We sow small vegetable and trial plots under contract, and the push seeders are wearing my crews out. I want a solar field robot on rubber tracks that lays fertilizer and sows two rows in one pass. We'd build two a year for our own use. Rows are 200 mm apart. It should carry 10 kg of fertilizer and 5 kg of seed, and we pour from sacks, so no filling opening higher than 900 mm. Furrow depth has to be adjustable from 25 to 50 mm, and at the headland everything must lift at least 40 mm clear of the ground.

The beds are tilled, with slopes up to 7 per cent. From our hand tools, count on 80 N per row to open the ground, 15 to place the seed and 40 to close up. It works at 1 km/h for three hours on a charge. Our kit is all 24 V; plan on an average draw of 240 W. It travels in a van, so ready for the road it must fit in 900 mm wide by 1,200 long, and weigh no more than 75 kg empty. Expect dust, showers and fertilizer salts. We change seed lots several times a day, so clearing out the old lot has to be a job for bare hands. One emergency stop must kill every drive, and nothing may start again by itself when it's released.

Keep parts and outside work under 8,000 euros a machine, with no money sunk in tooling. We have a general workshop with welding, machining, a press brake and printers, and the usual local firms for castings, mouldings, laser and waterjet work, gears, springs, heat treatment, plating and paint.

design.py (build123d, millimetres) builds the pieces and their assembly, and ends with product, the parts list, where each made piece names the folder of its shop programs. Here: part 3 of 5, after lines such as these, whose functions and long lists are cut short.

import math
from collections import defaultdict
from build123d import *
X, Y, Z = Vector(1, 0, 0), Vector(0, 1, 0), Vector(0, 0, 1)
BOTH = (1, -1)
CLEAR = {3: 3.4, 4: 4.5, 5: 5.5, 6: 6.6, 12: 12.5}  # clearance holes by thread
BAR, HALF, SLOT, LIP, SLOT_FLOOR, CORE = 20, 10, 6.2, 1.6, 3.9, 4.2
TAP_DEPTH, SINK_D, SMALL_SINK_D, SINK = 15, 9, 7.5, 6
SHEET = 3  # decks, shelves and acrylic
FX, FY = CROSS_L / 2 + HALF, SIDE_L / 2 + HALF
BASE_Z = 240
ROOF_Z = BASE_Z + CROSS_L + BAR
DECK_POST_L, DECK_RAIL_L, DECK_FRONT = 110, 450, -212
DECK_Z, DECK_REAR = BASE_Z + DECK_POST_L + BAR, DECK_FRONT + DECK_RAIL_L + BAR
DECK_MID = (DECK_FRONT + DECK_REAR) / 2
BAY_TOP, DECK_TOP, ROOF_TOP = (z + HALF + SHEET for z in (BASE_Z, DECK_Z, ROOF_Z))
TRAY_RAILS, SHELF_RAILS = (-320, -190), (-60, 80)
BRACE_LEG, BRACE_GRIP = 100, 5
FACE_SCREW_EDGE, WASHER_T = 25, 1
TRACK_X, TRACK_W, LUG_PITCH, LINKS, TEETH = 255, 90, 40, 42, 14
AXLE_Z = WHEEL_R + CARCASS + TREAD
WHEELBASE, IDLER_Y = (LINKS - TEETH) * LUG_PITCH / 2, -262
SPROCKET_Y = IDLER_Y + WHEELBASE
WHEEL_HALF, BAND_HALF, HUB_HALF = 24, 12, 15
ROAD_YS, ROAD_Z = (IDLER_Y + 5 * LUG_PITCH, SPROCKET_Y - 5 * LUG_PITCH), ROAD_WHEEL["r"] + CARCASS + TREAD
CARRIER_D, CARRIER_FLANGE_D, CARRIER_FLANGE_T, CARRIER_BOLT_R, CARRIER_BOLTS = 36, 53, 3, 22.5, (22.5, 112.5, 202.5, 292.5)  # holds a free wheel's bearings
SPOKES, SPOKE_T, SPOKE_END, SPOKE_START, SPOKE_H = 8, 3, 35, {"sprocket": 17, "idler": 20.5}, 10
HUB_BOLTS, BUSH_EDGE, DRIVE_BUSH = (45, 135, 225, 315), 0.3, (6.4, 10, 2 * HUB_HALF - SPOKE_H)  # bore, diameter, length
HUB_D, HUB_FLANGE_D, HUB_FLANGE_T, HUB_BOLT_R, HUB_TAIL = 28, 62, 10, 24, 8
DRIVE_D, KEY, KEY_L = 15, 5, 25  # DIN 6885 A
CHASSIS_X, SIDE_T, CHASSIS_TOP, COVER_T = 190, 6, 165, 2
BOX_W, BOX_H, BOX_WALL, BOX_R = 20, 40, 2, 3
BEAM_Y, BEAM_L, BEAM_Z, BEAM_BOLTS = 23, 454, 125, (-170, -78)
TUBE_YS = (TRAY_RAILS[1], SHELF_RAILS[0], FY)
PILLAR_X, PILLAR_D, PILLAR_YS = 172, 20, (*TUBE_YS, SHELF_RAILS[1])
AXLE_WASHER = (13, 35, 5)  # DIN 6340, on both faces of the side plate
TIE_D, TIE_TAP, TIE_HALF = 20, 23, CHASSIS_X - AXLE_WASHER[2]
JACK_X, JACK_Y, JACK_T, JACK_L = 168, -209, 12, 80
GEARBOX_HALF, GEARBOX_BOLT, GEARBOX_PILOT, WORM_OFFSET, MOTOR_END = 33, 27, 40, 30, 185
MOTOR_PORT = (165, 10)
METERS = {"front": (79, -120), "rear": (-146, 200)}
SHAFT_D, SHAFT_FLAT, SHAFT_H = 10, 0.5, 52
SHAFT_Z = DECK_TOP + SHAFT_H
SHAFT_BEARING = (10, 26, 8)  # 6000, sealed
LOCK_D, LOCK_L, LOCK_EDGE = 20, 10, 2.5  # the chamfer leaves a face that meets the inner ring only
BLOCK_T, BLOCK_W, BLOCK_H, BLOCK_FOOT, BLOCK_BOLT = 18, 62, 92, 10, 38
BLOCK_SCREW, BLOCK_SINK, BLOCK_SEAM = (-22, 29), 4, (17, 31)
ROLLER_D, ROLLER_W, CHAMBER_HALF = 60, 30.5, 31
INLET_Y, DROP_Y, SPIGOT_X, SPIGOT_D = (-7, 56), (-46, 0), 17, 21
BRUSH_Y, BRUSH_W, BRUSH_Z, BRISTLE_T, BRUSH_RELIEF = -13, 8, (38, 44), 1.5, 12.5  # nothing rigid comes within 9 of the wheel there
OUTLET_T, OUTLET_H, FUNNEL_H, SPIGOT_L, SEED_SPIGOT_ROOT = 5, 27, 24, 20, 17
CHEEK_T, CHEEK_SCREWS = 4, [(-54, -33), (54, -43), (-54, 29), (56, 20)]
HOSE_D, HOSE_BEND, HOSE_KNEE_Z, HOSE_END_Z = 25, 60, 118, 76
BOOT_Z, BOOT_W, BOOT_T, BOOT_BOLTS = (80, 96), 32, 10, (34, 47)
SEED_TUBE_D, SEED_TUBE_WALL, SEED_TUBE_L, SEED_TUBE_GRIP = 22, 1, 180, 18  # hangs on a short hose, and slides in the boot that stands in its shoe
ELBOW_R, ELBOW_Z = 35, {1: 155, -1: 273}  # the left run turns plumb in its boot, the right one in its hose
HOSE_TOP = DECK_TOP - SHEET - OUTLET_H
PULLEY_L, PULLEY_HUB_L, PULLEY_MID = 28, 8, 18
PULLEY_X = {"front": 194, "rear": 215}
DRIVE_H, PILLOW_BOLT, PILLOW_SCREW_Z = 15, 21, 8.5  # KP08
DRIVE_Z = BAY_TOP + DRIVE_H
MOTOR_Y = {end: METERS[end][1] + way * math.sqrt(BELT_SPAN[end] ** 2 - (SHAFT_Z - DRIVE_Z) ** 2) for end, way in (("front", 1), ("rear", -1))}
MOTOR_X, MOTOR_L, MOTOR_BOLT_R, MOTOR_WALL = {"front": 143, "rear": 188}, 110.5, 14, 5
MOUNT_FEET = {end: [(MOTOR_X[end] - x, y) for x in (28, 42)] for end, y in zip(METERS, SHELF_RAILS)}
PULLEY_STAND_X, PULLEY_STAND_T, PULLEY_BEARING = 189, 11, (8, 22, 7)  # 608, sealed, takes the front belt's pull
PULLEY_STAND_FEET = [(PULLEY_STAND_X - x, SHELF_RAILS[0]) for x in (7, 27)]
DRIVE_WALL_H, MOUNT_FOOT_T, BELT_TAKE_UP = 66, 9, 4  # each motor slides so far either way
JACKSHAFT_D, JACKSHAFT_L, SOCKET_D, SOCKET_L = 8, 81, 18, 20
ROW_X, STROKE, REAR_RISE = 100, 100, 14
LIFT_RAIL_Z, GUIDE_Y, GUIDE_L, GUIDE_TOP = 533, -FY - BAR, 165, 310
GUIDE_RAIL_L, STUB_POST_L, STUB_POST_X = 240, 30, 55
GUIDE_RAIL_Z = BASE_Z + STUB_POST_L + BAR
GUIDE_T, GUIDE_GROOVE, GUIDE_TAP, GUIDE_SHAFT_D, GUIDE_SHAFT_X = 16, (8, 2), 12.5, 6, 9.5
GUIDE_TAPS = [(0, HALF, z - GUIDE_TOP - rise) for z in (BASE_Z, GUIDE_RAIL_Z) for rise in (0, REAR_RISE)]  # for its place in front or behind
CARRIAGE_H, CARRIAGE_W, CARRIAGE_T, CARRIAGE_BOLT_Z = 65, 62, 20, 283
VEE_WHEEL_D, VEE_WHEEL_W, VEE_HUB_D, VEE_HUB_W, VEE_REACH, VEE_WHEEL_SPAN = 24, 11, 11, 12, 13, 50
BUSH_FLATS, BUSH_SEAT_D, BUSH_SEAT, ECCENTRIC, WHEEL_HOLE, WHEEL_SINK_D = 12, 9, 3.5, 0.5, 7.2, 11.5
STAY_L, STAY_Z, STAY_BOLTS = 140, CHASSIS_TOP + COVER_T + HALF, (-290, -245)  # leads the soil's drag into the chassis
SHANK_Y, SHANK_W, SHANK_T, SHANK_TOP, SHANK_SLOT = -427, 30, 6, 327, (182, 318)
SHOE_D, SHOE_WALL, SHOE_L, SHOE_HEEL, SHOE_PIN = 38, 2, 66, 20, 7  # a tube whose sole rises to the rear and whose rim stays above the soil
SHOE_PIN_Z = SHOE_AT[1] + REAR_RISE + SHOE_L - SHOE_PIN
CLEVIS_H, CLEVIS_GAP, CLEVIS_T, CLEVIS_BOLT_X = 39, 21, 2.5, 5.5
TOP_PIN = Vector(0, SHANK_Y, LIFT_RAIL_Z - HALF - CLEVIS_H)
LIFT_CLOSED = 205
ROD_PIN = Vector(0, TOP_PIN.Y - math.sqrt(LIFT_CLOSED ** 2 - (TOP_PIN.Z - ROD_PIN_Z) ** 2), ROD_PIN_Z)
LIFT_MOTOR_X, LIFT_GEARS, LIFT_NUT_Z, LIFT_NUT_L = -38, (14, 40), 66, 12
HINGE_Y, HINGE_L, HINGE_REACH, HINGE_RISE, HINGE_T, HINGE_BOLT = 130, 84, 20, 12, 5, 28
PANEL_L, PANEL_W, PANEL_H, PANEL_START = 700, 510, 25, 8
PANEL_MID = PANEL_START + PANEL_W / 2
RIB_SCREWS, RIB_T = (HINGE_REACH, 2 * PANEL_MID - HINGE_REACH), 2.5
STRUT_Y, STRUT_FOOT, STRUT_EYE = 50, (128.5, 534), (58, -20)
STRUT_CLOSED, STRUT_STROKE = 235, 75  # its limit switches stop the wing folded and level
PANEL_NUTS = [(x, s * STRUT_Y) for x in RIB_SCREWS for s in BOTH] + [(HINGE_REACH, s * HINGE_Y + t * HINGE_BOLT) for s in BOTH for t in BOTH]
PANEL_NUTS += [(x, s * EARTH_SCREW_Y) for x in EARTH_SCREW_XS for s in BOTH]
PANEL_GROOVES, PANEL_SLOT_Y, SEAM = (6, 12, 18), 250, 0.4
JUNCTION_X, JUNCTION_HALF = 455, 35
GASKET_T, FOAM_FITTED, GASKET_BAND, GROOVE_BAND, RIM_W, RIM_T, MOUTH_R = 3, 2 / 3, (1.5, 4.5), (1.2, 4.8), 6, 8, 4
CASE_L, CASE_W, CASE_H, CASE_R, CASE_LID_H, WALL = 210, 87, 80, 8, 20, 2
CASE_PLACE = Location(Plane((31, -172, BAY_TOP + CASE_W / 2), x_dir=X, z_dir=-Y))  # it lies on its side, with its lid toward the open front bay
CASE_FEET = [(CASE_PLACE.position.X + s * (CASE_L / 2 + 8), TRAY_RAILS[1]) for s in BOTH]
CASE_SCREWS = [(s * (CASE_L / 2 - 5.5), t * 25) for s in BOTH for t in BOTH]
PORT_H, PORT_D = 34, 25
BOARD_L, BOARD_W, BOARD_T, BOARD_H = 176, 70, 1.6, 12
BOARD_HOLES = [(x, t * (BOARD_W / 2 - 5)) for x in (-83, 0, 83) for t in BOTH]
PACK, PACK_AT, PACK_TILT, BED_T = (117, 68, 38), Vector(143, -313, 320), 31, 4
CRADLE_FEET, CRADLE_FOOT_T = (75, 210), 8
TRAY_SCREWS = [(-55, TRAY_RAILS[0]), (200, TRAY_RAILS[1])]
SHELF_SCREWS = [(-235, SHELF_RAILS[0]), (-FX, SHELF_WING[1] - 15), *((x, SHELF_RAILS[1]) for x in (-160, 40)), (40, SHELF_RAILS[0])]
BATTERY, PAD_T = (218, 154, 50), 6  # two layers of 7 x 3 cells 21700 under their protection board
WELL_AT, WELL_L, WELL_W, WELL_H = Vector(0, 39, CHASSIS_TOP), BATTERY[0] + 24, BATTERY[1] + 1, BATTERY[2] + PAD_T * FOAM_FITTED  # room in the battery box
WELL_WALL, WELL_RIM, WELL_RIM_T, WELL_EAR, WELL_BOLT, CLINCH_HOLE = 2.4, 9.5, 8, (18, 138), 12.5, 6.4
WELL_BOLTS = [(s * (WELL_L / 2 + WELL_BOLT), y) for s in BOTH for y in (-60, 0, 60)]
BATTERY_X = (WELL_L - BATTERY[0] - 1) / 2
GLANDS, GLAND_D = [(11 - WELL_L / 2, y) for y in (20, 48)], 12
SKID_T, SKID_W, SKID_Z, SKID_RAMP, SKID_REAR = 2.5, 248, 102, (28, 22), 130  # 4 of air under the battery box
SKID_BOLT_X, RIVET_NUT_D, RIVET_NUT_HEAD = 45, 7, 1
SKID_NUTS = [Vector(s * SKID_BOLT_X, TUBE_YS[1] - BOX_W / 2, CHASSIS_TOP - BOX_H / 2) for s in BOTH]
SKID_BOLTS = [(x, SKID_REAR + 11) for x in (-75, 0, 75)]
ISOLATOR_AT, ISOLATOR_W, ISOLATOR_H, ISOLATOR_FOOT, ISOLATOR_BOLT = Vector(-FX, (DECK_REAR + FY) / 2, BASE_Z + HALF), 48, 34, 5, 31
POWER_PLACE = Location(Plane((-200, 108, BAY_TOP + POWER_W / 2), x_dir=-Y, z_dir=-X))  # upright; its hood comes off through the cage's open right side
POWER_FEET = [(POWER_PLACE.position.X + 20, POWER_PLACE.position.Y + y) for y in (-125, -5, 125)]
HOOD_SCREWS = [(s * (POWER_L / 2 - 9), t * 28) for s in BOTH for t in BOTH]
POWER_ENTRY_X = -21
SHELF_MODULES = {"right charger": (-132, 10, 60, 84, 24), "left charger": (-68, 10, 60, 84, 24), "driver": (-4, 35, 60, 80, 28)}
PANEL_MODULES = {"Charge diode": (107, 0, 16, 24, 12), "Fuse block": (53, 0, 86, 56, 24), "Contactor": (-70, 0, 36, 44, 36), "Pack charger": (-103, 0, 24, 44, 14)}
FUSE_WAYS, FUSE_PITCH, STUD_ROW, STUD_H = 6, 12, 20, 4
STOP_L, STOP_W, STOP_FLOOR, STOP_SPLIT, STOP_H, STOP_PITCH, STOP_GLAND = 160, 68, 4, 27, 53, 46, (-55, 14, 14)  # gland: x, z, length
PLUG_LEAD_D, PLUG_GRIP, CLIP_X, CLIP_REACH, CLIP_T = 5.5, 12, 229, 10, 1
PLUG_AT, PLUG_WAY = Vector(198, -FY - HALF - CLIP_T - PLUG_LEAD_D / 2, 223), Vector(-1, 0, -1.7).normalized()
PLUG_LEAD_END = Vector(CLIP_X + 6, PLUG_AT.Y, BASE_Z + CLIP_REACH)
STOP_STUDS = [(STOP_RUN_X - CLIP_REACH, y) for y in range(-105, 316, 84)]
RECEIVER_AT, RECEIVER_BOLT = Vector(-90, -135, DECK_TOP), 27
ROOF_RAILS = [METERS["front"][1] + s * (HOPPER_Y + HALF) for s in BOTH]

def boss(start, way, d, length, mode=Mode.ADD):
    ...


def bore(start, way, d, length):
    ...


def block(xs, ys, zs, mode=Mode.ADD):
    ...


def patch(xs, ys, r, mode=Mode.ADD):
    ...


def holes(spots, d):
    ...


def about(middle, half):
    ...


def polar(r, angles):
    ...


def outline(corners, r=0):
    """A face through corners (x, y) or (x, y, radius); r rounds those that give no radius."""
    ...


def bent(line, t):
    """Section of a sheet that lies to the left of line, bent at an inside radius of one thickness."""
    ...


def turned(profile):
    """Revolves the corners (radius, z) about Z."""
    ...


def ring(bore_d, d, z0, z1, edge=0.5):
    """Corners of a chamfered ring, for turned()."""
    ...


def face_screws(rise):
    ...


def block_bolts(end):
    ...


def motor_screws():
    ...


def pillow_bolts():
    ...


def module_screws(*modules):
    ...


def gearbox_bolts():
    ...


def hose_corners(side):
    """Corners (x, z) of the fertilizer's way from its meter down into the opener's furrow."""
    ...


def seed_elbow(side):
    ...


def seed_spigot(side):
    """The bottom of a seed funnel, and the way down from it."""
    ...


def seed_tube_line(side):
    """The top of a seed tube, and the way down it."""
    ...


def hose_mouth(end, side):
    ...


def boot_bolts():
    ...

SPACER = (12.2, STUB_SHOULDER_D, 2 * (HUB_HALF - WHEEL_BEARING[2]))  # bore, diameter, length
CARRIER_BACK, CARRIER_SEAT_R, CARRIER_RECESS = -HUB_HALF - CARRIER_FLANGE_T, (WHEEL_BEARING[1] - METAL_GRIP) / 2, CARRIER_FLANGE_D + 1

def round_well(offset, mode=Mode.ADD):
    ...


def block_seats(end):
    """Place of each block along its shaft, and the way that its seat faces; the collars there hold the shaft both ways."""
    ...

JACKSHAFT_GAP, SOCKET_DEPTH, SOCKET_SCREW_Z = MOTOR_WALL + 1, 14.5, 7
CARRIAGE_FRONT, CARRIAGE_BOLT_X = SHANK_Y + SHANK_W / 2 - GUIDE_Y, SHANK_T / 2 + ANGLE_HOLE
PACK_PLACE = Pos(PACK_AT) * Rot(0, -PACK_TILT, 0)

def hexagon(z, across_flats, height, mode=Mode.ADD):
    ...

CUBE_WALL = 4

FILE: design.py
def make_pillow_block():
    with BuildPart() as housing:
        with BuildSketch():
            Circle(14.5)
            patch(about(0, 27.5), (-DRIVE_H, 5 - DRIVE_H), 1)
            patch(about(0, 14), (-DRIVE_H, 0), 1)
            holes([(0, 0)], 13.1)
        extrude(amount=6.5, both=True)
        for s in BOTH:
            bore(Z * s * 6.5, Z * -s, 22, 2)
            bore((s * PILLOW_BOLT, -DRIVE_H, 0), Y, CLEAR[5], 5)
    return housing.part


def make_pillow_insert():
    with BuildPart() as insert:
        turned(ring(JACKSHAFT_D, 13, -4.5, 11.5, 0.3))
        bore(Z * PILLOW_SCREW_Z, X, 3, 13)
    return insert.part


def make_brush():  # its bristles drawn as one strip
    with BuildPart() as brush:
        block(about(0, CHAMBER_HALF - 0.1), about(BRUSH_Y, BRISTLE_T / 2), (0, BRUSH_Z[0]))
        bore(X * -CHAMBER_HALF, X, ROLLER_D + 0.2, 2 * CHAMBER_HALF)
    return brush.part


def make_brush_back():
    with BuildPart() as back:
        block(about(0, CHAMBER_HALF + CHEEK_T), about(BRUSH_Y, BRUSH_W / 2), BRUSH_Z)
    return back.part


def seed_hose_run(side):
    (funnel, way), (top, down) = seed_spigot(side), seed_tube_line(side)
    return [funnel + way * SEED_SPIGOT_ROOT, *[seed_elbow(side)] * (side < 0), top + down * SEED_TUBE_GRIP]


def make_hose(end, side):
    run, radius = ([Vector(x, 0, z) for x, z in hose_corners(side)], HOSE_BEND) if end == "front" else (seed_hose_run(side), ELBOW_R)
    with BuildPart() as hose:
        with BuildLine():
            FilletPolyline(*run, radius=radius) if len(run) > 2 else Line(*run)
        with BuildSketch(Plane(run[0], z_dir=run[1] - run[0])):
            Circle(HOSE_D / 2)
            holes([(0, 0)], SPIGOT_D)
        sweep()
    return hose.part

def make_guide():
    """Origin in its top, midway between the shafts."""
    front, (width, depth) = HALF - GUIDE_T, GUIDE_GROOVE
    with BuildPart() as guide:
        with BuildSketch():
            patch(about(0, HALF), (front, HALF), 1)
            patch(about(0, width / 2), about(front, depth), 0.5, Mode.SUBTRACT)
            holes([(s * GUIDE_SHAFT_X, 0) for s in BOTH], GUIDE_SHAFT_D)
        extrude(amount=-GUIDE_L)
        for spot in GUIDE_TAPS:
            bore(spot, -Y, 5, GUIDE_TAP)
        for rise in (0, REAR_RISE):  # for the stay in front or behind
            bore((0, front, STAY_Z - GUIDE_TOP - rise), Y, CLEAR[5], GUIDE_T)
            bore((0, front, STAY_Z - GUIDE_TOP - rise), Y, SINK_D, SINK)
    return guide.part


def make_guide_wheel():  # its Gothic arch drawn as a V
    r, half, root = VEE_WHEEL_D / 2, VEE_WHEEL_W / 2, VEE_REACH - GUIDE_SHAFT_D / math.sqrt(2)
    side = [(VEE_HUB_D / 2 + 0.05, half), (r - 0.3, half), (r, half - 0.3), (r, r - root)]
    with BuildPart() as wheel:
        turned([*side, (root, 0), *((x, -z) for x, z in side[::-1])])
    return wheel.part


def make_guide_wheel_hub():
    with BuildPart() as hub:
        turned(ring(6, VEE_HUB_D, -VEE_HUB_W / 2, VEE_HUB_W / 2, 0.2))
    return hub.part


def make_wheel_bush(offset):
    """Origin on the carriage's back; the bore lies offset along x."""
    length = -CARRIAGE_FRONT - CARRIAGE_T - VEE_HUB_W / 2
    with BuildPart() as bush:
        hexagon(0, BUSH_FLATS, length)
        boss((0, 0, 0), -Z, BUSH_SEAT_D - 0.05, BUSH_SEAT - 0.5)
        bore((offset, 0, length), -Z, 6.05, length + BUSH_SEAT)
    return bush.part


def make_hose_clip():
    with BuildPart() as clip:
        boss((0, 0, 0), Z, HOSE_D + 1.4, 9)
        boss((-9, -HOSE_D / 2 - 4, 4.5), X, 8, 18)
        bore((0, 0, 0), Z, HOSE_D, 9)
    return clip.part


def make_lift_gearbox():
    low, high = LIFT_GEARS
    section = outline([(20, -11), (20, 11), (11, 20), (LIFT_MOTOR_X - 20, 20, 19), (LIFT_MOTOR_X - 20, -20, 19), (11, -20)], 2)
    with BuildPart() as box:
        extrude(Plane.XY.offset(low) * section, amount=high - low)
        chamfer(box.edges().group_by(Axis.Z)[0], 1.2)
        with BuildSketch(Plane.XY.offset(high - 8)):  # the cover's seam
            add(section)
            offset(amount=-SEAM, mode=Mode.SUBTRACT)
        extrude(amount=2 * SEAM, mode=Mode.SUBTRACT)
        for x in (8, LIFT_MOTOR_X):  # heads of the cover's screws
            for s in BOTH:
                boss((x, s * 15, low), -Z, 6, 1.2)
        with BuildSketch(Plane.XZ):  # rear eye
            add(outline([(-10, low), (-10, -10, 9), (10, -10, 9), (10, low)]))
            holes([(0, 0)], 6.2)
        extrude(amount=10, both=True)
        boss((LIFT_MOTOR_X - 18, 0, 27), -X, 9, 12)  # cable sleeve
        bore(Z * (low + 4), Z, 10.1, high)  # journal and room of the screw's wheel
        bore(Z * (low + 9.9), Z, 32, 6.2)
    return box.part


LIFT_TUBE_END = LIFT_NUT_Z + LIFT_NUT_L + STROKE
LIFT_TUBE = [(19, -15, 5), (19, 15, 5), (-17, 15, 13), (-17, -15, 13)]


def make_lift_tube():
    with BuildPart() as tube:
        extrude(Plane.XY.offset(LIFT_GEARS[1]) * outline(LIFT_TUBE), amount=LIFT_TUBE_END - LIFT_GEARS[1])
        bore(Z * LIFT_GEARS[1], Z, 18, STROKE)
        bore(Z * LIFT_NUT_Z, Z, 24.3, 2 * STROKE)
        for z in (LIFT_GEARS[1] + 5, LIFT_TUBE_END - 6):  # heads of the screws of gearbox and cap
            boss((19, 7, z), X, 5, 1.2)
        block((10, 17.5), about(0, 4), (LIFT_NUT_Z, LIFT_TUBE_END), Mode.SUBTRACT)  # channel of the limit switches
    return tube.part


def make_lift_switches():
    with BuildPart() as strip:
        block((16.5, 17.5), about(0, 4), (LIFT_NUT_Z, LIFT_TUBE_END))
        for z in (LIFT_NUT_Z, LIFT_TUBE_END - 13):
            block((12.2, 16.5), about(0, 3.2), (z, z + 13))
    return strip.part


def make_lift_cap():
    with BuildPart() as cap:
        extrude(Plane.XY.offset(LIFT_TUBE_END) * outline(LIFT_TUBE), amount=11)
        bore(Z * LIFT_TUBE_END, Z, 20.2, 11)
    return cap.part


def make_lift_motor():
    with BuildPart() as motor:
        boss((LIFT_MOTOR_X, 0, LIFT_GEARS[1]), Z, 37, 72)
        fillet(motor.edges().group_by(Axis.Z)[-1], 3)
        for z in (48, 62):  # beads of the can and its brush cap
            boss((LIFT_MOTOR_X, 0, LIFT_GEARS[1] + z), Z, 38, 3)
        boss((LIFT_MOTOR_X, 0, LIFT_GEARS[1]), Z, 12, 75)  # boss of the end bearing
    return motor.part


def make_lift_screw():  # its thread and its wheel's teeth are left plain
    with BuildPart() as screw:
        boss(Z * (LIFT_GEARS[0] + 4.5), Z, 10, 165)
        boss(Z * (LIFT_GEARS[0] + 10), Z, 30, 6)
    return screw.part


def make_lift_rod():
    with BuildPart() as rod:
        turned(ring(0, 20, LIFT_NUT_Z, LIFT_CLOSED + 9, 1.5))
        boss(Z * LIFT_NUT_Z, Z, 24, LIFT_NUT_L)  # nut
        bore(Z * LIFT_NUT_Z, Z, 10.1, LIFT_NUT_L)
        bore(Z * (LIFT_NUT_Z + LIFT_NUT_L), Z, 16, STROKE + 10)
        bore((0, -10, LIFT_CLOSED), Y, 6.2, 20)
    return rod.part


def make_actuator_bracket():
    """Origin on the pin, which lies along y; the base is at +z and reaches along +x."""
    y = CLEVIS_GAP / 2
    with BuildPart() as bracket:
        extrude(Plane.YZ.offset(-12) * bent([(-y, -10), (-y, CLEVIS_H - CLEVIS_T), (y, CLEVIS_H - CLEVIS_T), (y, -10)], CLEVIS_T), amount=70)
        extrude(Plane.XZ * outline([(-12, CLEVIS_H), (-12, -9, 8), (7, -9, 8), (58, 26), (58, CLEVIS_H)]), amount=BAR, both=True, mode=Mode.INTERSECT)
        bore(Y * -BAR, Y, 6.2, 2 * BAR)
        for x in (GUIDE_Y - TOP_PIN.Y, SHANK_Y - ROD_PIN.Y):
            for s in BOTH:
                bore((x, s * CLEVIS_BOLT_X, CLEVIS_H), -Z, 5.2, CLEVIS_T)
                bore((x, s * CLEVIS_BOLT_X, CLEVIS_H - CLEVIS_T), -Z, SINK_D, CLEVIS_T)
    return bracket.part


def make_strut_body():
    with BuildPart() as body:
        turned(ring(0, 28, 20, STRUT_CLOSED - 30, 1.5))
        with BuildSketch():  # flutes of the drawn tube
            with PolarLocations(14.4, 12, 15):
                Circle(1)
        extrude(amount=STRUT_CLOSED, mode=Mode.SUBTRACT)
        with BuildSketch(Plane.XZ):
            add(outline([(-9, 20), (-9, -9, 8.5), (9, -9, 8.5), (9, 20)]))
            holes([(0, 0)], 8.1)
        extrude(amount=HALF - 0.3, both=True)
        bore(Z * 88, Z, 22.2, STRUT_STROKE + 10)
        bore(Z * 88, Z, 16.2, STRUT_CLOSED)
    return body.part


def make_strut_rod():
    with BuildPart() as rod:
        turned(ring(0, 16, 88, STRUT_CLOSED + 8, 1.5))
        boss(Z * 88, Z, 22, 10)
        boss((0, -HALF, STRUT_CLOSED), Y, 12, BAR)
        bore((0, -HALF, STRUT_CLOSED), Y, 6.2, BAR)
    return rod.part


def hinge_leaf(way, knuckles):
    """A leaf that reaches along way * x, with its seat at way * HINGE_RISE."""
    def corners(points):
        return Plane.XZ * outline([(way * x, way * z) for x, z in points])

    with BuildPart(mode=Mode.PRIVATE) as leaf:
        extrude(corners([(9, HINGE_RISE), (9, HINGE_RISE - HINGE_T), (HINGE_REACH + 9, HINGE_RISE - HINGE_T), (HINGE_REACH + 9, HINGE_RISE)]), amount=HINGE_L / 2, both=True)
        for y0, y1 in knuckles:
            boss(Y * y0, Y, 16, y1 - y0)
            extrude(corners([(-2, 6), (6, -2), (14, HINGE_RISE - HINGE_T), (14, HINGE_RISE), (9, HINGE_RISE)]).moved(Pos(0, y0, 0)), amount=y1 - y0, dir=Y)
        for s in BOTH:
            bore((way * HINGE_REACH, s * HINGE_BOLT, 0), Z * way, CLEAR[5], HINGE_RISE)
    return leaf.part


def make_hinge_base():
    with BuildPart() as base:
        add(hinge_leaf(-1, [(-HINGE_L / 2, -20.2), (20.2, HINGE_L / 2)]))
        boss(Y * -(HINGE_L / 2 + 1), Y, 6, HINGE_L + 2)
    return base.part


def make_hinge_flap():
    with BuildPart() as flap:
        add(hinge_leaf(1, [(-20, 20)]))
        bore(Y * -HINGE_L / 2, Y, 6.1, HINGE_L)
    return flap.part


PANEL_TOP = HINGE_RISE + PANEL_H
GLASS_Z, SEAL_Z = (PANEL_TOP - 6, PANEL_TOP - 2), (PANEL_TOP - 7, PANEL_TOP - 1)
SEAL_SQUEEZE = 0.3  # of each lip in the frame's groove


def panel_slab(inset, zs, mode=Mode.ADD):
    block(about(PANEL_MID, PANEL_W / 2 - inset), about(0, PANEL_L / 2 - inset), zs, mode)


def make_panel_frame():
    with BuildPart() as frame:
        panel_slab(0, (HINGE_RISE, PANEL_TOP))
        for z in PANEL_GROOVES:
            panel_slab(0, about(HINGE_RISE + z, SEAM), Mode.SUBTRACT)
            panel_slab(SEAM, about(HINGE_RISE + z, SEAM))
        with BuildSketch(Plane((PANEL_MID, 0, PANEL_TOP))):  # mitres
            for s in BOTH:
                with Locations(*[(t * s * PANEL_W / 2, t * PANEL_L / 2) for t in BOTH]):
                    Rectangle(30, SEAM, rotation=s * 45)
        extrude(amount=-SEAM, mode=Mode.SUBTRACT)
        with BuildSketch(Plane.XY.offset(HINGE_RISE)):  # the maker's mounting slots
            with Locations(*[(x, s * PANEL_SLOT_Y) for x in RIB_SCREWS for s in BOTH]):
                SlotOverall(14, 8, rotation=90)
        extrude(amount=1.5, mode=Mode.SUBTRACT)
        panel_slab(24, (HINGE_RISE, PANEL_TOP), Mode.SUBTRACT)
        panel_slab(9, (HINGE_RISE + 1.5, PANEL_TOP), Mode.SUBTRACT)
        panel_slab(1.5, (HINGE_RISE + 1.5, SEAL_Z[0] - 1), Mode.SUBTRACT)
        panel_slab(1.5, SEAL_Z, Mode.SUBTRACT)
        for x, y in PANEL_NUTS:  # rivet nuts
            boss((x, y, HINGE_RISE), Z, 8, 11)
            bore((x, y, HINGE_RISE), Z, 5, 11)
    return frame.part


def make_panel_seal():
    free = (SEAL_Z[0] - SEAL_SQUEEZE, SEAL_Z[1] + SEAL_SQUEEZE)
    with BuildPart() as seal:
        panel_slab(1.5 - SEAL_SQUEEZE, free)
        panel_slab(3, GLASS_Z, Mode.SUBTRACT)
        panel_slab(9, free, Mode.SUBTRACT)
    return seal.part


def make_panel_glass():
    with BuildPart() as glass:
        panel_slab(3, GLASS_Z)
    return glass.part


def make_panel_cells():  # drawn on the laminate's face
    with BuildPart() as cells:
        with BuildSketch(Plane((PANEL_MID, 0, GLASS_Z[1]))):
            with GridLocations(52, 166, 9, 4):
                Rectangle(50, 164)
        extrude(amount=0.2)
    return cells.part


def make_junction_box():
    with BuildPart() as box:
        with BuildSketch(Plane((JUNCTION_X, 0, GLASS_Z[0]))):
            RectangleRounded(60, 2 * JUNCTION_HALF, 5)
        extrude(amount=-24)
        with BuildSketch(Plane((JUNCTION_X, 0, GLASS_Z[0] - 19))):  # the lid's seam
            RectangleRounded(60, 2 * JUNCTION_HALF, 5)
            offset(amount=-SEAM, mode=Mode.SUBTRACT)
        extrude(amount=2 * SEAM, mode=Mode.SUBTRACT)
    return box.part


def make_cell_pack(size):
    with BuildPart() as pack:
        Box(*size, align=(Align.CENTER, Align.CENTER, Align.MIN))
        fillet(pack.edges(), 6)
    return pack.part


def make_battery_gasket():
    with BuildPart() as gasket:
        with BuildSketch():
            round_well(7)
            round_well(2, Mode.SUBTRACT)
        extrude(amount=GASKET_T)
    return gasket.part


def make_battery_pad():
    with BuildPart() as pad:
        block(about(0, 60), about(0, 25), (0, PAD_T))
    return pad.part


def make_module(sizes, fins=0):
    _, _, width, length, height = sizes
    with BuildPart() as module:
        block(about(0, width / 2), about(0, length / 2), (0, height))
        with BuildSketch():
            RectangleRounded(12, length + 20, 3)
            holes([(0, s * (length / 2 + 6)) for s in BOTH], CLEAR[3])
        extrude(amount=SHEET)
        for k in range(fins):
            block(about((k - (fins - 1) / 2) * 7, 2), about(0, length / 2), (height - 8, height), Mode.SUBTRACT)
    return module.part


def fuse_stud(way, row):
    """Ways count from 0; the minus bus runs along the end beyond the last."""
    return (way - FUSE_WAYS / 2) * -FUSE_PITCH, row * STUD_ROW


def make_fuse_block():
    body, top = make_module(PANEL_MODULES["Fuse block"]), PANEL_MODULES["Fuse block"][-1]
    with BuildPart() as fuses:
        add(body)
        for way in range(FUSE_WAYS):
            block(about(fuse_stud(way, 0)[0], 2.5), about(0, 9.5), (top, top + 12))
        for x, y in [fuse_stud(way, row) for way in range(FUSE_WAYS + 1) for row in BOTH] + [fuse_stud(FUSE_WAYS, 0)]:
            boss((x, y, top), Z, 8, STUD_H)
    return fuses.part


def make_receiver():
    with BuildPart() as receiver:
        with BuildSketch():
            RectangleRounded(30, 2 * RECEIVER_BOLT + 12, 3)
            holes([(0, s * RECEIVER_BOLT) for s in BOTH], CLEAR[3])
        extrude(amount=SHEET)
        block(about(0, 17), about(0, 21), (0, 20))
        block(about(0, 21), about(0, 21), (23, 26))
        for y in range(-16, 17, 8):  # servo sockets
            block(about(0, 19), about(y, 2.5), (8, 23))
    return receiver.part


def make_main_switch():
    with BuildPart() as switch:
        block(about(0, 8), about(0, 15), (-SHEET - 22, -SHEET))
        boss(Z * -SHEET, Z, 12, 12)
        boss(Z * 7, (0.18, 0, 1), 5, 18)
    return switch.part


def make_battery_isolator():
    with BuildPart() as isolator:
        with BuildSketch():
            RectangleRounded(ISOLATOR_W, ISOLATOR_W, 6)
        extrude(amount=ISOLATOR_H)
        fillet(isolator.edges().group_by(Axis.Z)[-1], 3)
        with BuildSketch():
            RectangleRounded(BAR, 2 * ISOLATOR_BOLT + 14, 4)
            holes([(0, s * ISOLATOR_BOLT) for s in BOTH], CLEAR[5])
        extrude(amount=ISOLATOR_FOOT)
    return isolator.part


def make_isolator_knob():
    with BuildPart() as knob:
        turned(ring(0, 38, 0, 5, 1))
        with BuildSketch():
            SlotOverall(36, 9)
        extrude(amount=20)
    return knob.part


STOP_SCREWS = [z for x, z in face_screws(REAR_RISE) if x > 0]  # it shares the rear sheet's screws on the right post
STOP_PLACE = Location(Plane((-FX, FY + HALF + SHEET, sum(STOP_SCREWS) / 2), x_dir=Z, z_dir=Y))


def make_stop_base():
    x, z, length = STOP_GLAND
    with BuildPart() as base:
        with BuildSketch():
            RectangleRounded(STOP_L, STOP_W, 5)
            holes([(height - STOP_PLACE.position.Z, 0) for height in STOP_SCREWS], CLEAR[5])
        extrude(amount=STOP_SPLIT)
        block(about(0, STOP_L / 2 - SHEET), about(0, STOP_W / 2 - SHEET), (STOP_FLOOR, STOP_SPLIT), Mode.SUBTRACT)
        boss((x, STOP_W / 2, z), Y, 16, length)
        bore((x, 0, z), Y, 5, STOP_W)
    return base.part


def make_stop_lid():
    with BuildPart() as lid:
        with BuildSketch(Plane.XY.offset(STOP_SPLIT)):
            RectangleRounded(STOP_L, STOP_W, 5)
        extrude(amount=STOP_H - STOP_SPLIT)
        fillet(lid.edges().group_by(Axis.Z)[-1], 2)
        block(about(0, STOP_L / 2 - SHEET), about(0, STOP_W / 2 - SHEET), (STOP_SPLIT, STOP_H - SHEET), Mode.SUBTRACT)
        for x in (0, STOP_PITCH):  # contact blocks
            block(about(x, 15), about(0, 12), (10, STOP_H - SHEET))
        bore((-STOP_PITCH, 0, STOP_H), -Z, 12.4, SHEET)
    return lid.part


def make_stop_button():
    with BuildPart() as button:
        turned([(0, 0), (15, 0), (15, 11), (9, 11), (9, 20), (20, 20, 1.5), (20, 39, 9), (0, 39)])
    return button.part


def make_start_button():
    with BuildPart() as button:
        turned([(0, 0), (14.5, 0), (14.5, 12, 1), (12, 12), (12, 10), (0, 10)])
    return button.part


def make_charging_plug():
    with BuildPart() as plug:
        extrude(outline([(-8, -4), (5, -4), (8, -1.5), (8, 1.5), (5, 4), (-8, 4)], 0.6), amount=36)
        with BuildSketch(Plane.XZ):  # pull loop of its dust cap
            with Locations((4, 48)):
                SlotOverall(30, 9, rotation=70)
                SlotOverall(26, 5, rotation=70, mode=Mode.SUBTRACT)
        extrude(amount=1, both=True)
        bore((0, 0, 0), Z, PLUG_LEAD_D + 0.1, PLUG_GRIP)
    return plug.part


def make_p_clip(d):
    middle = Vector(0, CLIP_REACH, CLIP_T + d / 2)
    with BuildPart() as clip:
        block(about(0, 5), (-5, CLIP_REACH), (0, 2 * CLIP_T))
        boss(middle - X * 5, X, d + 2 * CLIP_T, 10)
        bore(middle - X * 5, X, d, 10)
        bore((0, 0, 0), Z, CLEAR[5], 2 * CLIP_T)
    return clip.part


def make_charging_lead():
    """From the plug up to the clip on the front rail."""
    with BuildPart() as tail:
        with BuildLine():
            FilletPolyline(PLUG_WAY * PLUG_GRIP, PLUG_WAY * (PLUG_LEAD_END - PLUG_AT).Z / PLUG_WAY.Z, PLUG_LEAD_END - PLUG_AT, radius=3 * PLUG_LEAD_D)
        with BuildSketch(Plane(PLUG_WAY * PLUG_GRIP, z_dir=PLUG_WAY)):
            Circle(PLUG_LEAD_D / 2)
        sweep()
    return tail.part


# ---------------------------------------------------------------- assembly, in the order of fitting
# Steel screws in metal threads get medium thread locker, unless they have a lock nut or hold acrylic.

PLACES, BODIES, JOINS, ORDER = defaultdict(list), defaultdict(list), [], []
SIDES, ENDS = {"left": 1, "right": -1}, {"front": (0, 0), "rear": (180, REAR_RISE)}
ORIGIN = Vector(0, 0, 0)


def at(point=ORIGIN, z=Z, x=None):
    return Location(Plane(point, x_dir=x, z_dir=z))


def listed(vector):
    return [round(v, 3) for v in Vector(vector)]


class Bench:
    """Names and places copies, and notes the steps in which they are fitted."""

    def __init__(self, place=Location(), body="frame", steps=ORDER):
        self.place, self.body, self.steps = place, body, steps

    def on(self, place=Location(), body=None):
        return Bench(self.place * place, body or self.body, self.steps)

    def aside(self):
        return Bench(self.place, self.body, [])

    def point(self, p):
        return (self.place * Pos(p)).position

    def way(self, v):
        return listed(self.point(v) - self.point(ORIGIN))

    def copy(self, piece, place=Location(), body=None):
        PLACES[piece].append(self.place * place)
        BODIES[body or self.body].append(f"{piece}-{len(PLACES[piece])}")
        return BODIES[body or self.body][-1]

    def put(self, names, *moves, **words):
        if len(moves) == 1:
            words.update({"from": self.way(moves[0].normalized()), "travel": round(moves[0].length)})
        elif moves:
            words["path"] = [self.way(move) for move in moves]
        self.steps.append({"put": names, **words})
        return names

    def fit(self, piece, place=Location(), *moves, **words):
        return self.put([self.copy(piece, p) for p in (place if isinstance(place, list) else [place])], *moves, **words)[0]

    def bring(self, name, group, *moves):
        self.steps.append({"group": name, "steps": group.steps})
        self.put(["@" + name], *moves)

    def screws(self, piece, spots, way, grip=0, reach=6):
        return self.fit(piece, [at(Vector(p) + way * grip, way) for p in spots], way * (float(piece.rpartition("x")[2]) + reach))

    def washered(self, piece, spots, way, grip=0):
        """M5 screws, each on its washer."""
        self.fit("Washer M5", [at(Vector(p) + way * grip, way) for p in spots], way * 20)
        return self.screws(piece, spots, way, grip + WASHER_T)

    def nuts(self, piece, spots, way):
        return self.fit(piece, [at(p, way) for p in spots], way * 22)

    def hammer_nuts(self, spots, way, along):
        for p in spots:
            self.fit("Hammer nut", at(Vector(p) - way * LIP, way, along), way * 8, turn={"at": listed(self.point(p)), "axis": self.way(way), "angle": 90})


def level(spots, z):
    return [Vector(x, y, z) for x, y in spots]


def join(a, b, how):
    JOINS.append([a, b, how])


def press_bearing(bench, size, place, way, housing, inner_body):
    inner, outer = bench.put([bench.copy(f"Bearing {size} inner ring", place, inner_body), bench.copy(f"Bearing {size} outer ring", place)], way * 25)
    join(outer, housing, "press")
    return inner


def weld_chassis(bench):
    tubes = bench.put([bench.copy("Middle cross tube" if y == TUBE_YS[1] else "Cross tube", at((0, y, CHASSIS_TOP - BOX_H / 2), X, Y)) for y in TUBE_YS])
    for s in BOTH:  # TIG fillet welds; the beam's stitches keep clear of the road wheels' hangers
        plate = bench.fit("Side plate", at(X * (s * (CHASSIS_X + SIDE_T / 2) - SIDE_T / 2), X, Y), X * s * 20)
        beam = bench.fit("Side beam", at((s * (CHASSIS_X + SIDE_T + BOX_W / 2), BEAM_Y, BEAM_Z), Y, X * s), X * s * 20)
        lug = bench.fit("Jack lug", at((s * JACK_X, JACK_Y, AXLE_Z), Y, X * s), X * -s * 20)
        for other in (*tubes, beam, lug):
            join(other, plate, "weld")
        spots = [(s * CHASSIS_X, y, BEAM_Z) for y in BEAM_BOLTS]
        bench.fit("Beam sleeve", [at(Vector(p) + X * s * (SIDE_T + BOX_WALL), X * s) for p in spots], X * s * 25)
        bench.screws("Screw M5x35", spots, X * s, SIDE_T + BOX_W)
        bench.nuts("Lock nut M5", spots, X * -s)
    for spot in SKID_NUTS:
        join(bench.fit("Rivet nut M5", at(spot, -Y), -Y * 20), tubes[1], "crimp")


def fit_free_wheel(bench, body, piece):
    group = bench.on(body=body).aside()
    carrier = group.fit("Bearing carrier")
    press_bearing(group, 6201, Pos(0, 0, -HUB_HALF), -Z, carrier, "frame")
    group.on(body="frame").fit("Bearing spacer", Pos(0, 0, -SPACER[2] / 2), Z * 35)
    press_bearing(group, 6201, Pos(0, 0, SPACER[2] / 2), Z, carrier, "frame")
    join(carrier, group.fit(piece, Location(), Z * 45), "press")
    group.screws("Tapping screw 4.2x16", level(polar(CARRIER_BOLT_R, CARRIER_BOLTS), CARRIER_BACK), -Z)
    bench.bring(body, group, Z * 45)
    bench.fit("Hub washer", Pos(0, 0, HUB_HALF), Z * 15)
    bench.fit("Wheel washer", Pos(0, 0, HUB_HALF + 1.6), Z * 15)
    bench.screws("Screw M6x16", [Z * HUB_HALF], Z, 1.6 + 1.5)


def fit_running_gear(bench):
    bench.fit("Tie bar", at((0, IDLER_Y, AXLE_Z), X), -Z * 40)
    for side, s in SIDES.items():
        out = X * s
        hub = bench.on(at((s * TRACK_X, SPROCKET_Y, AXLE_Z), out, Z), f"{side} sprocket")
        bench.put([bench.copy("Track gearmotor", Pos(s * (CHASSIS_X - GEARBOX_HALF), SPROCKET_Y, AXLE_Z)), hub.copy("Track gearmotor shaft")], -out * 5, -Z * 6, -out * 85, -Z * 56)
        bench.screws("Screw M6x16", [(s * CHASSIS_X, SPROCKET_Y + u, AXLE_Z + v) for u, v in gearbox_bolts()], out, SIDE_T)
        hub.fit("Key", at((DRIVE_D / 2 - 3, 0, -HUB_HALF), X, Z), X * 10)
        hub.fit("Sprocket hub", Location(), Z * 55)
        hub.fit("Sprocket", Location(), Z * 45)
        seats = level(polar(HUB_BOLT_R, HUB_BOLTS), HUB_HALF - SPOKE_H)
        hub.fit("Drive bush", [at(p, -Z) for p in seats], Z * 45)
        hub.fit("Washer M6", [at(p) for p in seats], Z * 25)
        hub.screws("Screw M6x30", seats, Z, 1.6, 20)
        hub.fit("Wheel washer", Pos(0, 0, HUB_HALF), Z * 15)
        hub.screws("Screw M6x16", [Z * HUB_HALF], Z, 1.5)
        for body, piece, y, z in (("idler", "Idler", IDLER_Y, AXLE_Z), *((f"{end} road wheel", "Road wheel", y, ROAD_Z) for end, y in zip(ENDS, ROAD_YS))):
            seat, washer = Vector(s * CHASSIS_X, y, z), AXLE_WASHER[2]
            bench.fit("Axle washer", at(seat, -out), -Z * 40)
            bench.fit("Axle washer", at(seat + out * SIDE_T, out), out * 10)
            bench.fit("Stub axle", at(seat + out * (SIDE_T + washer), out, Z), out * 40)
            if piece == "Road wheel":
                bench.nuts("Lock nut M12", [seat - out * washer], -out)
            fit_free_wheel(bench.on(at((s * TRACK_X, y, z), out, Z)), f"{side} {body}", piece)
        bench.fit("Track", at((s * TRACK_X, IDLER_Y, AXLE_Z), X, Y), in_place="wound")  # walked on over the wheels, with the idlers at the back of their slots
    bench.nuts("Nut M8", [(s * JACK_X, JACK_Y + JACK_T, AXLE_Z) for s in BOTH], Y)
    bench.screws("Jack bolt M8x80", [(s * JACK_X, IDLER_Y + TIE_D / 2, AXLE_Z) for s in BOTH], Y, JACK_L)


def stay_benches(bench):
    return [(name, k, bench.on(Rot(0, 0, turn) * Pos(s * ROW_X, 0, STAY_Z))) for name, (turn, _) in ENDS.items() for k, s in enumerate(BOTH, 1)]


def cover_chassis(bench):
    top = CHASSIS_TOP + COVER_T
    plate = bench.fit("Chassis plate", Location(), Z * 60)
    on_tubes, over_skid = ([(s * PILLAR_X, y) for s in BOTH for y in ys] for ys in (TUBE_YS, PILLAR_YS[-1:]))
    bench.fit("Pillar", [at(p) for p in level(on_tubes + over_skid, top)], Z * 40)
    bench.screws("Screw M6x16", level(on_tubes, CHASSIS_TOP), -Z, BOX_WALL, BOX_H)
    bench.fit("Hub washer", [at(p, -Z) for p in level(over_skid, CHASSIS_TOP)], -Z * 15)
    bench.screws("Screw M6x16", level(over_skid, CHASSIS_TOP), -Z, 1.6)
    for spot in level(SKID_BOLTS, top):
        join(bench.fit("Clinch nut M5", Pos(spot), Z * 10), plate, "press")
    for spot in level(STOP_STUDS, CHASSIS_TOP):
        join(bench.fit("Clinch stud M5x12", Pos(spot), -Z * 15), plate, "press")
    for s in BOTH:
        join(bench.fit("Grommet", Pos(s * MOTOR_PORT[0], MOTOR_PORT[1], top), Z * 10), plate, "snap")
    above = bench.on(Pos(WELL_AT + Z * COVER_T))
    for spot in WELL_BOLTS:
        join(above.fit("Clinch nut M5", Pos(*spot), Z * 10), plate, "press")
    above.fit("Cable gland", [Pos(*spot) for spot in GLANDS], Z * 15)
    above.nuts("Gland nut", level(GLANDS, -COVER_T), -Z)
    for name, k, row in stay_benches(bench):
        stay, bolts = row.aside(), [(0, y, -HALF) for y in STAY_BOLTS]
        stay.fit("Stay", at(Y * (GUIDE_Y + HALF + STAY_L / 2), Y, X))
        stay.hammer_nuts(bolts, -Z, Y)
        row.bring(f"{name} stay {k}", stay, Z * 80)
        row.washered("Screw M5x8", bolts, -Z, COVER_T)


def fit_boots(bench):
    bolts = [p + Z * CHASSIS_TOP for p in boot_bolts()]
    bench.fit("Hose boot", [Pos(hose_mouth("front", s)) for s in BOTH], -Z * 70)
    bench.screws("Screw M5x20", bolts, -Z, BOOT_T)
    bench.nuts("Lock nut M5", [p + Z * COVER_T for p in bolts], Z)


def fit_main_battery(bench):
    box = bench.on(Pos(WELL_AT)).aside()
    tub = box.fit("Battery box")
    join(box.fit("Battery gasket", Pos(0, 0, -GASKET_T * FOAM_FITTED), Z * 10), tub, "glue")
    pack = box.fit("Main battery", Pos(BATTERY_X, 0, -WELL_H), Z * 55)
    join(box.fit("Battery pad", Pos(BATTERY_X, 0, BATTERY[2] - WELL_H), Z * 10), pack, "glue")
    way_out = (-Z * (SKID_Z - 1), -Y * 650)  # along the ground, with the machine on its tracks and the tools raised
    bench.bring("main battery", box, *way_out)
    bench.on(Pos(WELL_AT)).washered("Screw M5x14", level(WELL_BOLTS, 0), -Z, WELL_RIM_T)
    bench.fit("Skid plate", Location(), *way_out)
    bench.screws("Screw M5x16", SKID_NUTS, -Y, RIVET_NUT_HEAD + SKID_T)
    bench.washered("Screw M5x10", level(SKID_BOLTS, CHASSIS_TOP), -Z, SKID_T)


def fit_cubes(bench, corners, move):
    bench.fit("Corner cube", [at(p, c, a if c.cross(a).dot(b) > 0 else b) for p, a, b, c in corners], move)


def screw_cubes(bench, corners):
    for p, *ways in corners:
        for way in ways:
            bench.fit("Countersunk screw M5x16", at(p + way * (HALF - CUBE_WALL), -way), -way * 34)


def cube_ring(ys, z, up):
    return [(Vector(s * FX, y, z), X * -s, Y * t, up) for s in BOTH for y, t in zip(ys, BOTH)]


def screw_cross_rails(bench, ys, z):
    for s in BOTH:
        bench.screws("Screw M5x25", [(s * FX, y, z) for y in ys], X * s, HALF - SINK)


def fit_brace(bench, corner, a, b):
    feet = [(Vector(corner) + along * BRACE_LEG, way, along) for along, way in ((a, b), (b, a))]
    for spot, way, along in feet:
        bench.hammer_nuts([spot], way, along)
    bench.fit("Brace", at(Vector(corner) + (a + b) * BRACE_LEG / 2, a - b, a + b), a.cross(b) * 22)
    for spot, way, _ in feet:
        bench.fit("Screw M5x10", at(spot + way * BRACE_GRIP, way), way * 28)


def build_cage(bench):
    cage = bench.aside()
    cage.fit("Left base rail", at((FX, 0, BASE_Z), Y, X))
    for y in TRAY_RAILS + SHELF_RAILS:
        cage.fit("Bearer" if y in PILLAR_YS else "Frame bar", at((0, y, BASE_Z), X, Y), Z * 25)
    cage.fit("Right base rail", at((-FX, 0, BASE_Z), -Y, -X), -X * 10)
    screw_cross_rails(cage, TRAY_RAILS + SHELF_RAILS, BASE_Z)
    feet = cube_ring((-FY, FY), BASE_Z, Z)
    fit_cubes(cage, feet, Z * 25)
    for name, (turn, rise) in ENDS.items():
        end, stubs = cage.on(Rot(0, 0, turn)).aside(), [(s * STUB_POST_X, -FY) for s in BOTH]
        end.fit("End rail", at((0, -FY, BASE_Z), X, Y))
        end.fit("Stub post", [at(p) for p in level(stubs, (BASE_Z + GUIDE_RAIL_Z) / 2)], Z * 10)
        end.screws("Screw M5x25", level(stubs, BASE_Z), -Z, HALF - SINK)
        end.fit("Guide rail", at((0, -FY, GUIDE_RAIL_Z), X, Y), Z * 10)
        end.screws("Screw M5x25", level(stubs, GUIDE_RAIL_Z), Z, HALF - SINK)
        for s in BOTH:
            guide = end.on(Pos(s * ROW_X, GUIDE_Y, GUIDE_TOP + rise))
            guide.put([guide.copy("Guide"), *(guide.copy("Guide shaft", Pos(t * GUIDE_SHAFT_X, 0, -GUIDE_L)) for t in BOTH)], -Y * 30)
        end.screws("Screw M5x25", [(s * ROW_X, GUIDE_Y + HALF, z) for s in BOTH for z in (BASE_Z, GUIDE_RAIL_Z)], Y, BAR - SINK)
        cage.bring(f"{name} guides", end, Z * 120)
    cage.fit("Frame bar", [Pos(p.X, p.Y, (BASE_Z + ROOF_Z) / 2) for p, *_ in feet], Z * 70)
    screw_cubes(cage, feet)
    deck = cube_ring((DECK_FRONT, DECK_REAR), DECK_Z, -Z)
    cage.fit("Deck post", [Pos(p.X, p.Y, (BASE_Z + DECK_Z) / 2) for p, *_ in deck], Z * 20)
    cage.screws("Screw M5x25", [(p.X, p.Y, BASE_Z) for p, *_ in deck], -Z, HALF - SINK)
    bench.bring("cage", cage, Z * 20)
    bench.screws("Screw M5x25", [(s * PILLAR_X, y, BASE_Z) for s in BOTH for y in PILLAR_YS], Z, HALF - SINK)
    for *_, row in stay_benches(bench):
        row.screws("Screw M5x20", [Y * (GUIDE_Y + HALF)], -Y, GUIDE_T - SINK, HALF)
    for s in BOTH:
        for y in (-FY, FY):
            fit_brace(bench, (s * (FX - HALF), y, BASE_Z + HALF), X * -s, Z)
        fit_brace(bench, (s * FX, HALF - FY, BASE_Z + HALF), Y, Z)


def close_bay(bench):
    corners = cube_ring((DECK_FRONT, DECK_REAR), DECK_Z, -Z)
    fit_cubes(bench, corners, Z * 20)
    bench.fit("Deck rail", [at((s * FX, DECK_MID, DECK_Z), Y, X * s) for s in BOTH], Z * 25)
    bench.fit("Frame bar", [at((0, y, DECK_Z), X, Y) for y in (DECK_FRONT, STRUT_Y, DECK_REAR)], Z * 25)
    screw_cubes(bench, corners)
    screw_cross_rails(bench, [STRUT_Y], DECK_Z)


def close_roof(bench):
    tops = cube_ring((-FY, FY), ROOF_Z, -Z)
    fit_cubes(bench, tops, Z * 10)
    bench.fit("Roof rail", [at((s * FX, 0, ROOF_Z), Y, X * s) for s in BOTH], Z * 25)
    bench.fit("Frame bar", [at((0, y, ROOF_Z), X, Y) for y in (-FY, *ROOF_RAILS, FY)], Z * 25)
    screw_cubes(bench, tops)
    screw_cross_rails(bench, ROOF_RAILS, ROOF_Z)
    for s in BOTH:
        fit_brace(bench, (s * FX, HALF - FY, ROOF_Z - HALF), Y, -Z)


def fit_hub(bench, piece, x, screw, screw_x, flat, move):
    """Slides a hub along its shaft and sets its screw on the flat; a negative screw_x turns the hub round."""
    name = bench.fit(piece, at(X * x, X * screw_x, Z), move)
    bench.screws(screw, [(x + screw_x, 0, flat)], Z, float(screw.rpartition("x")[2]))
    return name

def fit_meter_drive(bench, end):
    x, flat = MOTOR_X[end], JACKSHAFT_D / 2 - 1
    drive = bench.on(Pos(0, MOTOR_Y[end], DRIVE_Z)).aside()
    rotor, face = drive.on(body=f"{end} meter rotor"), at(X * x, X, Z)
    drive.fit(f"{end.title()} motor mount", Pos(x, 0, -DRIVE_H))
    drive.put([drive.copy("Meter gearbox", face), drive.copy("Meter motor", face), rotor.copy("Meter motor shaft", face)], -X * 60)
    drive.on(face).screws("Screw M3x10", level(motor_screws(), MOTOR_WALL), Z)
    fit_hub(rotor, "Jackshaft", x + JACKSHAFT_GAP, "Set screw M5x6", SOCKET_SCREW_Z, flat, X * 20)
    if end == "front":
        stand = drive.on(Pos(PULLEY_STAND_X, 0, 0)).aside()
        press_bearing(stand, 608, at(ORIGIN, X), -X, stand.fit("Pulley stand", Pos(0, 0, -DRIVE_H)), rotor.body)
        drive.bring("pulley stand", stand, X * 80)
        fit_hub(rotor, "Small pulley", PULLEY_X[end] + 2 * PULLEY_MID, "Set screw M4x5", -PULLEY_HUB_L / 2, flat, X * 35)
    else:
        fit_hub(rotor, "Small pulley", PULLEY_X[end], "Set screw M4x5", PULLEY_HUB_L / 2, flat, X * 65)
    bench.bring(f"{end} meter drive", drive, Z * 130)
    bench.washered("Screw M5x18", level(MOUNT_FEET[end] + PULLEY_STAND_FEET * (end == "front"), BAY_TOP), Z, MOUNT_FOOT_T)


def fit_pillow_block(bench):
    drive = bench.on(Pos(FX, MOTOR_Y["rear"], DRIVE_Z))
    rotor = drive.on(body="rear meter rotor")
    drive.put([drive.copy("Pillow block", at(ORIGIN, X, Y)), rotor.copy("Pillow block inner ring", at(ORIGIN, X, Z))], X * 30)
    rotor.screws("Set screw M3x4", [(PILLOW_SCREW_Z, 0, JACKSHAFT_D / 2 - 1)], Z, 4, 15)
    bench.washered("Screw M5x14", level(pillow_bolts(), BAY_TOP), Z, 5)


ENTRY_PLACES = {side: CASE_PLACE * at((s * CASE_L / 2, 0, PORT_H), X * s, Z) for side, s in SIDES.items()} | {"power": POWER_PLACE * at((POWER_ENTRY_X, 0, -SHEET), -Z, X)}


def fit_cable_entry(bench, entry, wall):
    join(bench.on(ENTRY_PLACES[entry]).fit(f"{entry.title()} cable entry", Location(), Z * 10), wall, "snap")


def fit_power_panel(bench):
    group = bench.aside()
    wall = group.on(POWER_PLACE)
    panel = wall.fit("Power panel")
    for spot in level(HOOD_SCREWS, -SHEET):
        join(wall.fit("Clinch nut M5", at(spot, -Z), -Z * 35), panel, "press")
    fit_cable_entry(group, "power", panel)
    for name, (x, y, *_) in PANEL_MODULES.items():
        wall.fit(name, Pos(x, y), Z * 40)
    wall.screws("Screw M3x6", level(module_screws(*PANEL_MODULES.values()), 0), Z, SHEET)
    bench.bring("power panel", group, Z * 130)
    bench.fit("Screw M5x14", [at(p) for p in level(POWER_FEET, BAY_TOP + SHEET)], Z * 40, X * 5, Z * 80)
    bench.nuts("Lock nut M5", level(POWER_FEET, BAY_TOP - SHEET), -Z)


def fit_shelf(bench):
    for p in level(sum(MOUNT_FEET.values(), SHELF_SCREWS + PULLEY_STAND_FEET + pillow_bolts()), BAY_TOP - SHEET):
        bench.hammer_nuts([p], Z, Y if abs(p.X) == FX else X)
    bench.fit("Motor shelf", Pos(0, 0, BAY_TOP - SHEET), Z * 130)
    bench.screws("Button screw M5x8", level(SHELF_SCREWS, BAY_TOP), Z)
    for end in ENDS:
        fit_meter_drive(bench, end)
    for name, (x, y, *_) in SHELF_MODULES.items():
        bench.fit("Track driver" if name == "driver" else "Solar charger", Pos(x, y, BAY_TOP), Z * 40)
    bench.screws("Screw M3x6", level(module_screws(*SHELF_MODULES.values()), BAY_TOP), Z, SHEET, 70)
    fit_power_panel(bench)


def fit_tray(bench):
    cradle_feet = [(x, TRAY_RAILS[0]) for x in CRADLE_FEET]
    bench.hammer_nuts(level(TRAY_SCREWS + CASE_FEET + cradle_feet, BAY_TOP - SHEET), Z, X)
    bench.fit("Front tray", Pos(0, 0, BAY_TOP - SHEET), Z * 130)
    bench.screws("Button screw M5x8", level(TRAY_SCREWS, BAY_TOP), Z)
    group = bench.aside()
    box = group.on(CASE_PLACE)
    case = box.fit("Control case")
    for spot in level(CASE_SCREWS, CASE_H):
        join(box.fit("Insert M4", Pos(spot), Z * 10), case, "press")
    box.fit("Controller board", Pos(0, 0, BOARD_H), Z * 80)
    box.screws("Tapping screw 2.9x9.5", level(BOARD_HOLES, BOARD_H), Z, BOARD_T)
    for side in SIDES:
        fit_cable_entry(group, side, case)
    bench.bring("controller", group, Z * 130)
    bench.screws("Screw M5x12", level(CASE_FEET, BAY_TOP), Z, 4)
    bench.fit("Pack cradle", Pos(0, PACK_AT.Y, 0), Z * 130)
    bench.screws("Screw M5x16", level(cradle_feet, BAY_TOP), Z, CRADLE_FOOT_T)


def fit_cover(bench, piece, gasket, *moves):
    cover = bench.aside()
    join(cover.fit(piece), cover.fit(gasket, Pos(0, 0, GASKET_T * (FOAM_FITTED - 1)), -Z * 10), "glue")
    bench.bring(piece.lower(), cover, *moves)


def close_electrics(bench):
    """Lid and hood go on once every lead is connected, and come off again with all else in place."""
    case, panel = bench.on(CASE_PLACE), bench.on(POWER_PLACE)
    fit_cover(case.on(Pos(0, 0, CASE_H)), "Case lid", "Lid gasket", Z * 5, Y * 110)
    for p in level(CASE_SCREWS, CASE_H + RIM_T):
        case.fit("Screw M4x16", at(p), Z * 80, Vector(math.copysign(10, p.X), 10))
    fit_cover(panel, "Power hood", "Hood gasket", Z * 80)
    panel.washered("Screw M5x16", level(HOOD_SCREWS, 0), Z, RIM_T)
    pack = bench.on(PACK_PLACE).fit("Blue battery", Location(), Z * 40)
    for x in (-30, 20):
        join(bench.fit("Battery tie", PACK_PLACE * at(X * x, X, Y), in_place="tied"), pack, "tie")


def fit_block(bench, end, k):
    """Slides a bearing block and its collar on a meter's shaft, and returns the bearing's inner ring."""
    (u, seat), width = block_seats(end)[k], SHAFT_BEARING[2]
    axis, way = bench.on(Pos(0, METERS[end][1], SHAFT_Z)), X * math.copysign(130, u)
    lock = (axis.on(body=f"{end} meter"), "Lock collar", u + seat * (BLOCK_T + LOCK_L) / 2 - LOCK_L / 2, "Set screw M4x5", LOCK_L / 2, SHAFT_D / 2 - SHAFT_FLAT, way)
    if u * seat < 0:
        fit_hub(*lock)
    stand = axis.on(at(X * u, X, Y)).aside()
    housing = stand.fit("Bearing block" if seat > 0 else "Middle bearing block")
    inner = press_bearing(stand, 6000, Pos(0, 0, (seat * (BLOCK_T - width) - width) / 2), Z * seat, housing, f"{end} meter")
    stand.screws("Screw M5x20", level([BLOCK_SCREW], BLOCK_T / 2 - BLOCK_SINK), Z)
    stand.nuts("Thin nut M5", level([BLOCK_SCREW], -BLOCK_T / 2), -Z)
    bench.bring(f"{end} block {k + 1}", stand, way)
    if u * seat > 0:
        fit_hub(*lock)
    if abs(u) != FX:
        feet = [p for p in block_bolts(end) if p[0] == u]
        bench.screws("Screw M5x20", level(feet, DECK_TOP), Z, BLOCK_FOOT)
        bench.nuts("Lock nut M5", level(feet, DECK_TOP - SHEET), -Z)
    return inner


def fit_clip(bench, mouth, inward, *moves):
    """A clip just inside a hose's mouth, with its screw toward the front."""
    return bench.fit("Hose clip", at(mouth + inward * (SPIGOT_L - 5), -inward, inward.cross(Y)), *moves)


def fit_fertilizer_hoses(bench):
    plane = bench.on(Pos(Y * hose_mouth("front", 1).Y))
    for name, s in SIDES.items():
        clip = fit_clip(plane, Vector(hose_corners(s)[0][0], 0, HOSE_TOP), -Z, -Z * 30)
        hose = plane.fit(f"Front {name} hose", in_place="threaded")
        join(clip, hose, "clamp")
        join(hose, "Meter outlet-1", "press")


def seed_bench(bench, side):
    """The plane of a seed run; the left tube swings, the right one hangs plumb."""
    return bench.on(Pos(Y * hose_mouth("rear", side).Y), "seed tube" if side > 0 else "frame")


def fit_seed_tubes(bench):
    for name, s in SIDES.items():
        hung, (top, down), pin = seed_bench(bench, s), seed_tube_line(s), Vector(s * ROW_X, 0, SHOE_PIN_Z)
        hung.on(body="seed boot" if s > 0 else "rear tool").fit(f"{name.title()} seed boot", at(pin, -down, down.cross(Y)), Z * 300)
        for t in BOTH:  # their tips are the boot's trunnions
            hung.on(body="rear tool").fit("Screw M4x6", at(pin + Y * t * SHOE_D / 2, Y * t), Y * t * 12, X * -s * 30, -Z * 120)
        hung.fit("Seed tube", at(top, down), -down * SEED_TUBE_L, Z * 100)


def fit_seed_hoses(bench):
    for k, (name, s) in enumerate(SIDES.items(), 1):
        hung, down, way, run = seed_bench(bench, s), seed_tube_line(s)[1], seed_spigot(s)[1], seed_hose_run(s)
        clips = [fit_clip(hung, run[-1], -down, -down * 25, Y * 120), fit_clip(hung.on(body="frame"), run[0], way, way * 25, Y * 120)]
        hose = hung.fit(f"Rear {name} hose", in_place="threaded")
        JOINS.extend([*([clip, hose, "clamp"] for clip in clips), [hose, "Seed outlet-1", "press"], [hose, f"Seed tube-{k}", "press"]])
